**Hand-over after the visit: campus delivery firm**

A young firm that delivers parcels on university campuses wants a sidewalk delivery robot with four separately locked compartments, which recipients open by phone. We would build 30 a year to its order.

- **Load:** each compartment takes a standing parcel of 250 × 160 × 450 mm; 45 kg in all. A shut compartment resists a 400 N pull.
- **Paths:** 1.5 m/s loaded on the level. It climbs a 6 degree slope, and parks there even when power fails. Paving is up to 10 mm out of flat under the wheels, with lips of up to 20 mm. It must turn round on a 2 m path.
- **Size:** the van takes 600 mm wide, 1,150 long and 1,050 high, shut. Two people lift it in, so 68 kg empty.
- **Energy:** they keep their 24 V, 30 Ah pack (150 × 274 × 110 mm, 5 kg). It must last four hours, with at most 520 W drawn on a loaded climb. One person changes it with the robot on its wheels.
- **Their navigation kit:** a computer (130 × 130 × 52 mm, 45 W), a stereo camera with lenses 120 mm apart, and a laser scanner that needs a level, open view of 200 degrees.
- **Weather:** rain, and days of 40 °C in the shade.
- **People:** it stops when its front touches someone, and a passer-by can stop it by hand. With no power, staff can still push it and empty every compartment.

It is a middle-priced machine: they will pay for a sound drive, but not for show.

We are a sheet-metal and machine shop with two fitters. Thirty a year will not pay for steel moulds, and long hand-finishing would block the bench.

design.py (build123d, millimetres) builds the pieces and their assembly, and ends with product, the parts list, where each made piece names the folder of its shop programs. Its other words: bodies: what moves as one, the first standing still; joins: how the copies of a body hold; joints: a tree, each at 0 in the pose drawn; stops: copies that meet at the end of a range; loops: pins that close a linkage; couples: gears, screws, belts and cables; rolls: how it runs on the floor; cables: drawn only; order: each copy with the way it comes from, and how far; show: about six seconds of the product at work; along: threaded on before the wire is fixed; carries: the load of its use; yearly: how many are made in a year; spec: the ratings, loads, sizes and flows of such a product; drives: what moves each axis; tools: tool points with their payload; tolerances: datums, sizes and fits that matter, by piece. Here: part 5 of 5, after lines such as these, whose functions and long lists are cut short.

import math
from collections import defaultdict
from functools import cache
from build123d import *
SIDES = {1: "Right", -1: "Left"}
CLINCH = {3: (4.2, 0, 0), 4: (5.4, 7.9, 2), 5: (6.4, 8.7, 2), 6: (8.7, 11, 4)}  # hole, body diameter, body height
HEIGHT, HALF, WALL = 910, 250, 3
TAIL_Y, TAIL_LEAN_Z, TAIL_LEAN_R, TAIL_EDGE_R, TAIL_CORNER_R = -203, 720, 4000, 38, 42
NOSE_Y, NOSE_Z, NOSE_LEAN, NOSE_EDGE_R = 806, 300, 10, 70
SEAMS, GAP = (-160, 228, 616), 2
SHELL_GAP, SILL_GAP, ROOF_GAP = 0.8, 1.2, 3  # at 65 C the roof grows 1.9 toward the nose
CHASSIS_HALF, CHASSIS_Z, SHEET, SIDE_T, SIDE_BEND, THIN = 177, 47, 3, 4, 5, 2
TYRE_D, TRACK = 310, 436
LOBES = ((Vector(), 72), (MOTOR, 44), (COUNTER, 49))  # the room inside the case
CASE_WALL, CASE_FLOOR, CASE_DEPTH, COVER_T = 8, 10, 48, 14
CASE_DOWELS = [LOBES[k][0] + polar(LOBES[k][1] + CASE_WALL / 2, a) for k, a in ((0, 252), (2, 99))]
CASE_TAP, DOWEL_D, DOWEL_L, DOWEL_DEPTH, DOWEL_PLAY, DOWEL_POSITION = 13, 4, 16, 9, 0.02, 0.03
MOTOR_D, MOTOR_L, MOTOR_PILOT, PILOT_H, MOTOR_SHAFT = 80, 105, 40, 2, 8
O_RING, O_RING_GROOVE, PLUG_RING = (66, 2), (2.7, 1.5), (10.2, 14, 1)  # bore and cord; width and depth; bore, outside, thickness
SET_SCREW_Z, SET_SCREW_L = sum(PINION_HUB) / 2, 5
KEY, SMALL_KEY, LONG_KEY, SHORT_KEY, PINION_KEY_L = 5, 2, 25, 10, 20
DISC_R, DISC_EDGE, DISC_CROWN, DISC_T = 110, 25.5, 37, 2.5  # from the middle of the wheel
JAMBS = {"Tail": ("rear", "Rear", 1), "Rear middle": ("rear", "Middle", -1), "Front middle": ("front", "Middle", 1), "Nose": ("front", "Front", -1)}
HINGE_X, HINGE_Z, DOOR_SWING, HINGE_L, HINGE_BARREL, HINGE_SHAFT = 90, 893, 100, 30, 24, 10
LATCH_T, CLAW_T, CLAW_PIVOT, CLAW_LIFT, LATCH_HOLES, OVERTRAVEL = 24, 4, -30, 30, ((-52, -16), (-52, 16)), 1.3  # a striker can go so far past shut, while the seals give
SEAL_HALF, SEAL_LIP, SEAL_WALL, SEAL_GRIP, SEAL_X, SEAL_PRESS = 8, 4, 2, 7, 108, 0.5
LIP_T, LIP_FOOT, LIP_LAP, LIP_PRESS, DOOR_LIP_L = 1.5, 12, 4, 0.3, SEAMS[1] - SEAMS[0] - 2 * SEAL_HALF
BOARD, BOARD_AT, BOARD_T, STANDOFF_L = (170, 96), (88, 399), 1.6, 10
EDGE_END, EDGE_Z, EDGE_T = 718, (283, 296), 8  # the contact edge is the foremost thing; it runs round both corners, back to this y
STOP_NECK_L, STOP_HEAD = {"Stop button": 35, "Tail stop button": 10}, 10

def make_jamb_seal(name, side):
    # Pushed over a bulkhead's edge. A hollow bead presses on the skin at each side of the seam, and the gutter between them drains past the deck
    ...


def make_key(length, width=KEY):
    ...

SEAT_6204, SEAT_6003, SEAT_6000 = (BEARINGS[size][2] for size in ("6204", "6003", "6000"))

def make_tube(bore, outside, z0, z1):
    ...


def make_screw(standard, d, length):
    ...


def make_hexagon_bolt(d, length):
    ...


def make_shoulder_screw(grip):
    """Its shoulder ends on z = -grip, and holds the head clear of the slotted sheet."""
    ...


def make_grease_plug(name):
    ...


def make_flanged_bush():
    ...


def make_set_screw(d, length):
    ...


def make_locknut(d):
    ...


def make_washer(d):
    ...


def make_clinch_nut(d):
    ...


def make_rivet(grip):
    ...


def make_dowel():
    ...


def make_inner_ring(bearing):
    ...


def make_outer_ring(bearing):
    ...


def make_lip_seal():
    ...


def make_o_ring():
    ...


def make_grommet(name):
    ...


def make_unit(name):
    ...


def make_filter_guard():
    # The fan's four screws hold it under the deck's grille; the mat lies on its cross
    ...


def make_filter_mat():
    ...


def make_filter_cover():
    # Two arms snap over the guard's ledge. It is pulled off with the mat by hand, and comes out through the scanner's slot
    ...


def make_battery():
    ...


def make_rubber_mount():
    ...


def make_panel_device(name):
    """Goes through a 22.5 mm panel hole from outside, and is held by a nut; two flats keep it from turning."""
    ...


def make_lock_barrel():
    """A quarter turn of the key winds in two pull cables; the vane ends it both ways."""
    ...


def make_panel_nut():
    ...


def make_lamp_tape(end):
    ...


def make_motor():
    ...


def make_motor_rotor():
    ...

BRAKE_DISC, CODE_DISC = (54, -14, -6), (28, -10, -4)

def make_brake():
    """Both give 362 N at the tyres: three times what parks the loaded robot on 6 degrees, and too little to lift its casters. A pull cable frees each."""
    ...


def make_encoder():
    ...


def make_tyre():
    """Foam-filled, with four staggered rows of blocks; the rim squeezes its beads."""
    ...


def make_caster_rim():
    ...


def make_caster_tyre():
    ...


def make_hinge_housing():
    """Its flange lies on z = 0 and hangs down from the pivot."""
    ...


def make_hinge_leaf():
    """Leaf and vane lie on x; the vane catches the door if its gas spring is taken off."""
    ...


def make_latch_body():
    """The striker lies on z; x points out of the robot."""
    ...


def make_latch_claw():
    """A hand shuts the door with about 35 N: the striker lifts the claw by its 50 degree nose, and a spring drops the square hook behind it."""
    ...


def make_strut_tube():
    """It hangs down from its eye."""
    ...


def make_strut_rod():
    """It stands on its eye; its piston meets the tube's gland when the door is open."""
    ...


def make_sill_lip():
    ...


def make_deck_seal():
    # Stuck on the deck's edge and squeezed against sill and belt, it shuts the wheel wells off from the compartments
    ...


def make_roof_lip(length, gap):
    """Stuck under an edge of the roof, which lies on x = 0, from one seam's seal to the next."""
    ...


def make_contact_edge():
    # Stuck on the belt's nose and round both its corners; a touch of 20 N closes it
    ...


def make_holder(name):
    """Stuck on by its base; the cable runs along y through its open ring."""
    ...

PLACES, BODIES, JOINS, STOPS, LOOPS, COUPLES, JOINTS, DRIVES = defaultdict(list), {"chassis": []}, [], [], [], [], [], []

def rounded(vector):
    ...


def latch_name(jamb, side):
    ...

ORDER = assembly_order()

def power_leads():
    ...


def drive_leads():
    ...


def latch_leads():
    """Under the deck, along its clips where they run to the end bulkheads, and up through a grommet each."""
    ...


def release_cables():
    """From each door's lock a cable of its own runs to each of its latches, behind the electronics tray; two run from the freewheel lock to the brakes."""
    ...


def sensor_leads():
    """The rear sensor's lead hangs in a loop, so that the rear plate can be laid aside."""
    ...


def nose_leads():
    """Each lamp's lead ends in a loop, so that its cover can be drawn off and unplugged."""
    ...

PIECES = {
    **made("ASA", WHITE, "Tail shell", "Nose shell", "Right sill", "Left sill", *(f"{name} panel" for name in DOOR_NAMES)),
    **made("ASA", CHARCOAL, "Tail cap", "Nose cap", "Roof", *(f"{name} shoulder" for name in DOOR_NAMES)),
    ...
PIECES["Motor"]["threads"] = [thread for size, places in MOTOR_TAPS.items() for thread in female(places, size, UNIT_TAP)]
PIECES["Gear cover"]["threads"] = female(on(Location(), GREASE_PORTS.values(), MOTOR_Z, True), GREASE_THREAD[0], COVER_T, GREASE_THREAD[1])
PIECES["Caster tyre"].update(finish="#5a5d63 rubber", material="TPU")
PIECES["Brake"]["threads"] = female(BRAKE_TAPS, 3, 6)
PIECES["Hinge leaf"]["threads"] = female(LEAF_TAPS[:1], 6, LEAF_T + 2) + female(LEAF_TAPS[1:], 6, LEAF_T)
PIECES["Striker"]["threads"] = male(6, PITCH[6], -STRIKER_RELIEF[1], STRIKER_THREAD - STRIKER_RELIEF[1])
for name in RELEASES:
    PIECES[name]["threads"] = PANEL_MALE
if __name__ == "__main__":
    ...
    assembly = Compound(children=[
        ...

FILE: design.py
        *[at * make_jamb_seal("Rear", 1) for at in PLACES["Right rear seal"]],  # Right rear seal
        *[at * make_jamb_seal("Middle", 1) for at in PLACES["Right middle seal"]],  # Right middle seal
        *[at * make_jamb_seal("Front", 1) for at in PLACES["Right front seal"]],  # Right front seal
        *[at * make_jamb_seal("Rear", -1) for at in PLACES["Left rear seal"]],  # Left rear seal
        *[at * make_jamb_seal("Middle", -1) for at in PLACES["Left middle seal"]],  # Left middle seal
        *[at * make_jamb_seal("Front", -1) for at in PLACES["Left front seal"]],  # Left front seal
        *[at * make_roof_lip(DOOR_LIP_L, GAP) for at in PLACES["Side lip"]],  # Side lip
        *[at * make_roof_lip(2 * SEAL_X, ROOF_GAP) for at in PLACES["End lip"]],  # End lip
        *[at * make_holder("Cable clip") for at in PLACES["Cable clip"]],  # Cable clip
        *[at * make_holder("Trunk saddle") for at in PLACES["Trunk saddle"]],  # Trunk saddle
        *[at * make_tyre() for at in PLACES["Tyre"]],  # Tyre
        *[at * make_caster_rim() for at in PLACES["Caster rim"]],  # Caster rim
        *[at * make_caster_tyre() for at in PLACES["Caster tyre"]],  # Caster tyre
        *[at * make_motor() for at in PLACES["Motor"]],  # Motor
        *[at * make_motor_rotor() for at in PLACES["Motor rotor"]],  # Motor rotor
        *[at * make_brake() for at in PLACES["Brake"]],  # Brake
        *[at * make_encoder() for at in PLACES["Encoder"]],  # Encoder
        *[at * make_hinge_housing() for at in PLACES["Hinge housing"]],  # Hinge housing
        *[at * make_hinge_leaf() for at in PLACES["Hinge leaf"]],  # Hinge leaf
        *[at * make_latch_claw() for at in PLACES["Latch claw"]],  # Latch claw
        *[at * make_strut_tube() for at in PLACES["Gas spring tube"]],  # Gas spring tube
        *[at * make_strut_rod() for at in PLACES["Gas spring rod"]],  # Gas spring rod
        *[at * make_flanged_bush() for at in PLACES["Flanged bush"]],  # Flanged bush
        *[at * make_grease_plug("Breather plug") for at in PLACES["Breather plug"]],  # Breather plug
        *[at * make_grease_plug("Drain plug") for at in PLACES["Drain plug"]],  # Drain plug
        *[at * make_battery() for at in PLACES["Battery"]],  # Battery
        *[at * make_rubber_mount() for at in PLACES["Rubber mount"]],  # Rubber mount
        *[at * make_panel_nut() for at in PLACES["Panel nut"]],  # Panel nut
        *[at * make_sill_lip() for at in PLACES["Sill lip"]],  # Sill lip
        *[at * make_deck_seal() for at in PLACES["Deck seal"]],  # Deck seal

        *[at * make_lip_seal() for at in PLACES["Lip seal"]],  # Lip seal
        *[at * make_o_ring() for at in PLACES["O-ring"]],  # O-ring
        *[at * make_tube(*PLUG_RING[:2], 0, PLUG_RING[2]) for at in PLACES["Sealing ring"]],  # Sealing ring
        *[at * make_contact_edge() for at in PLACES["Contact edge"]],  # Contact edge
        *[at * make_dowel() for at in PLACES["Dowel"]],  # Dowel
        *[at * make_latch_body() for at in PLACES["Latch"]],  # Latch
        *[at * make_tube(MOTOR_SHAFT, *BRAKE_DISC) for at in PLACES["Brake disc"]],  # Brake disc
        *[at * make_tube(MOTOR_SHAFT, *CODE_DISC) for at in PLACES["Code disc"]],  # Code disc
        *[at * make_unit("Motor controller") for at in PLACES["Motor controller"]],  # Motor controller
        *[at * make_unit("Converter") for at in PLACES["Converter"]],  # Converter
        *[at * make_unit("Inertial unit") for at in PLACES["Inertial unit"]],  # Inertial unit
        *[at * make_unit("Main fuse") for at in PLACES["Main fuse"]],  # Main fuse
        *[at * make_unit("Control fuse") for at in PLACES["Control fuse"]],  # Control fuse
        *[at * make_unit("Contactor") for at in PLACES["Contactor"]],  # Contactor
        *[at * make_unit("Scanner") for at in PLACES["Scanner"]],  # Scanner
        *[at * make_unit("Ground sensor") for at in PLACES["Ground sensor"]],  # Ground sensor
        *[at * make_unit("Rear sensor") for at in PLACES["Rear sensor"]],  # Rear sensor
        *[at * make_unit("Fan") for at in PLACES["Fan"]],  # Fan
        *[at * make_filter_guard() for at in PLACES["Filter guard"]],  # Filter guard
        *[at * make_filter_mat() for at in PLACES["Filter mat"]],  # Filter mat
        *[at * make_filter_cover() for at in PLACES["Filter cover"]],  # Filter cover
        *[at * make_unit("Speaker") for at in PLACES["Speaker"]],  # Speaker
        *[at * make_unit("Computer") for at in PLACES["Computer"]],  # Computer
        *[at * make_unit("Router") for at in PLACES["Router"]],  # Router
        *[at * make_unit("Camera") for at in PLACES["Camera"]],  # Camera
        *[at * make_unit("Antenna") for at in PLACES["Antenna"]],  # Antenna
        *[at * make_panel_device("Stop button") for at in PLACES["Stop button"]],  # Stop button
        *[at * make_panel_device("Tail stop button") for at in PLACES["Tail stop button"]],  # Tail stop button
        *[at * make_panel_device("Main switch") for at in PLACES["Main switch"]],  # Main switch
        *[at * make_panel_device("Charge socket") for at in PLACES["Charge socket"]],  # Charge socket
        *[at * make_panel_device("Door lock") for at in PLACES["Door lock"]],  # Door lock
        *[at * make_lock_barrel() for at in PLACES["Lock barrel"]],  # Lock barrel
        *[at * make_panel_device("Freewheel housing") for at in PLACES["Freewheel housing"]],  # Freewheel housing
        *[at * make_lock_barrel() for at in PLACES["Freewheel barrel"]],  # Freewheel barrel
        *[at * make_lamp_tape("tail") for at in PLACES["Tail lamp tape"]],  # Tail lamp tape
        *[at * make_lamp_tape("nose") for at in PLACES["Nose lamp tape"]],  # Nose lamp tape
        *[at * make_grommet("Trunk grommet") for at in PLACES["Trunk grommet"]],  # Trunk grommet
        *[at * make_grommet("Latch grommet") for at in PLACES["Latch grommet"]],  # Latch grommet
        *[at * make_grommet("Tray grommet") for at in PLACES["Tray grommet"]],  # Tray grommet
        *[at * make_inner_ring("6204") for at in PLACES["Bearing 6204 inner ring"]],  # Bearing 6204 inner ring
        *[at * make_outer_ring("6204") for at in PLACES["Bearing 6204 outer ring"]],  # Bearing 6204 outer ring
        *[at * make_inner_ring("6203") for at in PLACES["Bearing 6203 inner ring"]],  # Bearing 6203 inner ring
        *[at * make_outer_ring("6203") for at in PLACES["Bearing 6203 outer ring"]],  # Bearing 6203 outer ring
        *[at * make_inner_ring("6003") for at in PLACES["Bearing 6003 inner ring"]],  # Bearing 6003 inner ring
        *[at * make_outer_ring("6003") for at in PLACES["Bearing 6003 outer ring"]],  # Bearing 6003 outer ring
        *[at * make_inner_ring("6000") for at in PLACES["Bearing 6000 inner ring"]],  # Bearing 6000 inner ring
        *[at * make_outer_ring("6000") for at in PLACES["Bearing 6000 outer ring"]],  # Bearing 6000 outer ring
        *[at * make_inner_ring("6200") for at in PLACES["Bearing 6200 inner ring"]],  # Bearing 6200 inner ring
        *[at * make_outer_ring("6200") for at in PLACES["Bearing 6200 outer ring"]],  # Bearing 6200 outer ring
        *[at * make_key(LONG_KEY) for at in PLACES["Key 5x25"]],  # Key 5x25
        *[at * make_key(SHORT_KEY) for at in PLACES["Key 5x10"]],  # Key 5x10
        *[at * make_key(PINION_KEY_L, SMALL_KEY) for at in PLACES["Key 2x20"]],  # Key 2x20
        *[at * make_shoulder_screw(SHEET) for at in PLACES["Shoulder screw 6x3"]],  # Shoulder screw 6x3
        *[at * make_shoulder_screw(2 * SHEET) for at in PLACES["Shoulder screw 6x6"]],  # Shoulder screw 6x6
        *[at * make_screw("ISO7380", 3, 6) for at in PLACES["Button screw M3x6"]],  # Button screw M3x6
        *[at * make_screw("ISO7380", 4, 6) for at in PLACES["Button screw M4x6"]],  # Button screw M4x6
        *[at * make_screw("ISO7380", 4, 8) for at in PLACES["Button screw M4x8"]],  # Button screw M4x8
        *[at * make_screw("ISO7380", 4, 10) for at in PLACES["Button screw M4x10"]],  # Button screw M4x10
        *[at * make_screw("ISO7380", 4, 35) for at in PLACES["Button screw M4x35"]],  # Button screw M4x35
        *[at * make_screw("ISO7380", 5, 8) for at in PLACES["Button screw M5x8"]],  # Button screw M5x8
        *[at * make_screw("ISO7380", 5, 10) for at in PLACES["Button screw M5x10"]],  # Button screw M5x10
        *[at * make_screw("ISO7380", 5, 12) for at in PLACES["Button screw M5x12"]],  # Button screw M5x12
        *[at * make_screw("ISO7380", 5, 20) for at in PLACES["Button screw M5x20"]],  # Button screw M5x20
        *[at * make_screw("ISO7380", 5, 30) for at in PLACES["Button screw M5x30"]],  # Button screw M5x30
        *[at * make_screw("ISO7380", 5, 50) for at in PLACES["Button screw M5x50"]],  # Button screw M5x50
        *[at * make_screw("ISO7380", 6, 12) for at in PLACES["Button screw M6x12"]],  # Button screw M6x12
        *[at * make_screw("ISO7380", 6, 16) for at in PLACES["Button screw M6x16"]],  # Button screw M6x16
        *[at * make_screw("ISO7380", 10, 20) for at in PLACES["Button screw M10x20"]],  # Button screw M10x20
        *[at * make_screw("ISO4762", 3, 20) for at in PLACES["Cap screw M3x20"]],  # Cap screw M3x20
        *[at * make_screw("ISO4762", 4, 25) for at in PLACES["Cap screw M4x25"]],  # Cap screw M4x25
        *[at * make_screw("ISO4762", 4, 40) for at in PLACES["Cap screw M4x40"]],  # Cap screw M4x40
        *[at * make_screw("ISO4762", 5, 16) for at in PLACES["Cap screw M5x16"]],  # Cap screw M5x16
        *[at * make_screw("ISO4762", 5, 30) for at in PLACES["Cap screw M5x30"]],  # Cap screw M5x30
        *[at * make_screw("ISO4762", 5, 60) for at in PLACES["Cap screw M5x60"]],  # Cap screw M5x60
        *[at * make_screw("ISO4762", 6, 14) for at in PLACES["Cap screw M6x14"]],  # Cap screw M6x14
        *[at * make_screw("ISO7380", 5, 10) for at in PLACES["Black screw M5x10"]],  # Black screw M5x10
        *[at * make_hexagon_bolt(10, 80) for at in PLACES["Hexagon bolt M10x80"]],  # Hexagon bolt M10x80
        *[at * make_hexagon_bolt(12, 140) for at in PLACES["Hexagon bolt M12x140"]],  # Hexagon bolt M12x140
        *[at * make_set_screw(4, SET_SCREW_L) for at in PLACES["Set screw M4x5"]],  # Set screw M4x5
        *[at * make_locknut(4) for at in PLACES["Locknut M4"]],  # Locknut M4
        *[at * make_locknut(5) for at in PLACES["Locknut M5"]],  # Locknut M5
        *[at * make_locknut(6) for at in PLACES["Locknut M6"]],  # Locknut M6
        *[at * make_locknut(10) for at in PLACES["Locknut M10"]],  # Locknut M10
        *[at * make_locknut(12) for at in PLACES["Locknut M12"]],  # Locknut M12
        *[at * make_washer(5) for at in PLACES["Washer M5"]],  # Washer M5
        *[at * make_washer(10) for at in PLACES["Washer M10"]],  # Washer M10
        *[at * make_washer(12) for at in PLACES["Washer M12"]],  # Washer M12
        *[at * make_clinch_nut(4) for at in PLACES["Clinch nut M4"]],  # Clinch nut M4
        *[at * make_clinch_nut(5) for at in PLACES["Clinch nut M5"]],  # Clinch nut M5
        *[at * make_clinch_nut(6) for at in PLACES["Clinch nut M6"]],  # Clinch nut M6
        *[at * make_rivet(5) for at in PLACES["Rivet 4x5"]],  # Rivet 4x5
        *[at * make_rivet(6) for at in PLACES["Rivet 4x6"]],  # Rivet 4x6
        *[at * make_rivet(7) for at in PLACES["Rivet 4x7"]],  # Rivet 4x7
        *[at * make_tube(3, CLINCH[3][0], 0, STANDOFF_L) for at in PLACES["Standoff"]],  # Standoff
        *[at * make_tube(5, 6, -8, 0) for at in PLACES["Insert M5"]],  # Insert M5
    ])


def both_ways(kind, value):
    return {f"{side.lower()} {kind}": value for side in SIDES.values()}


def dowelled(inward, seat_z):
    """A half of the gear case: its dowel holes are placed from the joint face and the axle's bore, in the set-up that bores the seats."""
    holes = [rounded((hole.X, hole.Y, inward * DOWEL_D - CASE_DEPTH)) for hole in CASE_DOWELS]
    datums = [(0, -LOBES[0][1] - CASE_WALL / 2, -CASE_DEPTH), (0, 0, seat_z), holes[1]]
    return {"general": "ISO 2768-mK", "datums": datums, "features": [{"at": hole, "size": "H7", "position": DOWEL_POSITION} for hole in holes]}


CLAWS = [latch_name(jamb, side) for jamb in JAMBS for side in SIDES]
product = {
    "name": "Sidewalk delivery robot",
    "yearly": 30,
    "pieces": PIECES,
    "bodies": BODIES,
    "joins": JOINS,
    "joints": JOINTS,
    "stops": STOPS,
    "loops": LOOPS,
    "couples": COUPLES,
    "drives": DRIVES,
    "rolls": {"along": [0, 1, 0], "wheels": [["right wheel", "Tyre-1"], ["left wheel", "Tyre-2"], ["right caster", "Caster tyre-1"], ["left caster", "Caster tyre-2"]]},
    "tools": [{"on": "Deck-1", "at": [0, SEAMS[1], 500], "payload_kg": 45}],
    "carries": [{"on": [f"Cargo tray-{k + 1}" for k in range(4)], "newtons": 441}],
    "cables": power_leads() + drive_leads() + latch_leads() + release_cables() + sensor_leads() + nose_leads(),
    "order": ORDER,
    "tolerances": {"Gear case": dowelled(1, -CASE_FLOOR / 2), "Gear cover": dowelled(-1, -CASE_DEPTH - SEAT_6003 / 2)},
    "show": [
        {"move": {"roll": 700}, "light": True, "seconds": 1.5},
        {"move": dict.fromkeys(CLAWS, CLAW_LIFT), "seconds": 0.3},
        {"move": {**both_ways("rear door", DOOR_SWING), **both_ways("front door", DOOR_SWING)}, "seconds": 1.3},
        {"move": {**both_ways("rear door", 0), **both_ways("front door", 0)}, "seconds": 1.3},
        {"move": dict.fromkeys(CLAWS, 0), "seconds": 0.3},
        {"move": {"roll": 600, **both_ways("swivel", 180)}, "seconds": 0.7},
        {"move": {"roll": 0}, "seconds": 1.2},
    ],
    # The watts are those of a loaded climb; the hours, at 160 W on the level, are an estimate.
    "spec": {"size": [TRACK + 2 * DISC_CROWN, NOSE_Y + EDGE_T - TAIL_Y + STOP_NECK_L["Tail stop button"] + STOP_HEAD, HEIGHT], "grams": 68000, "volts": 24, "watts": 520, "run_hours": 4},
}
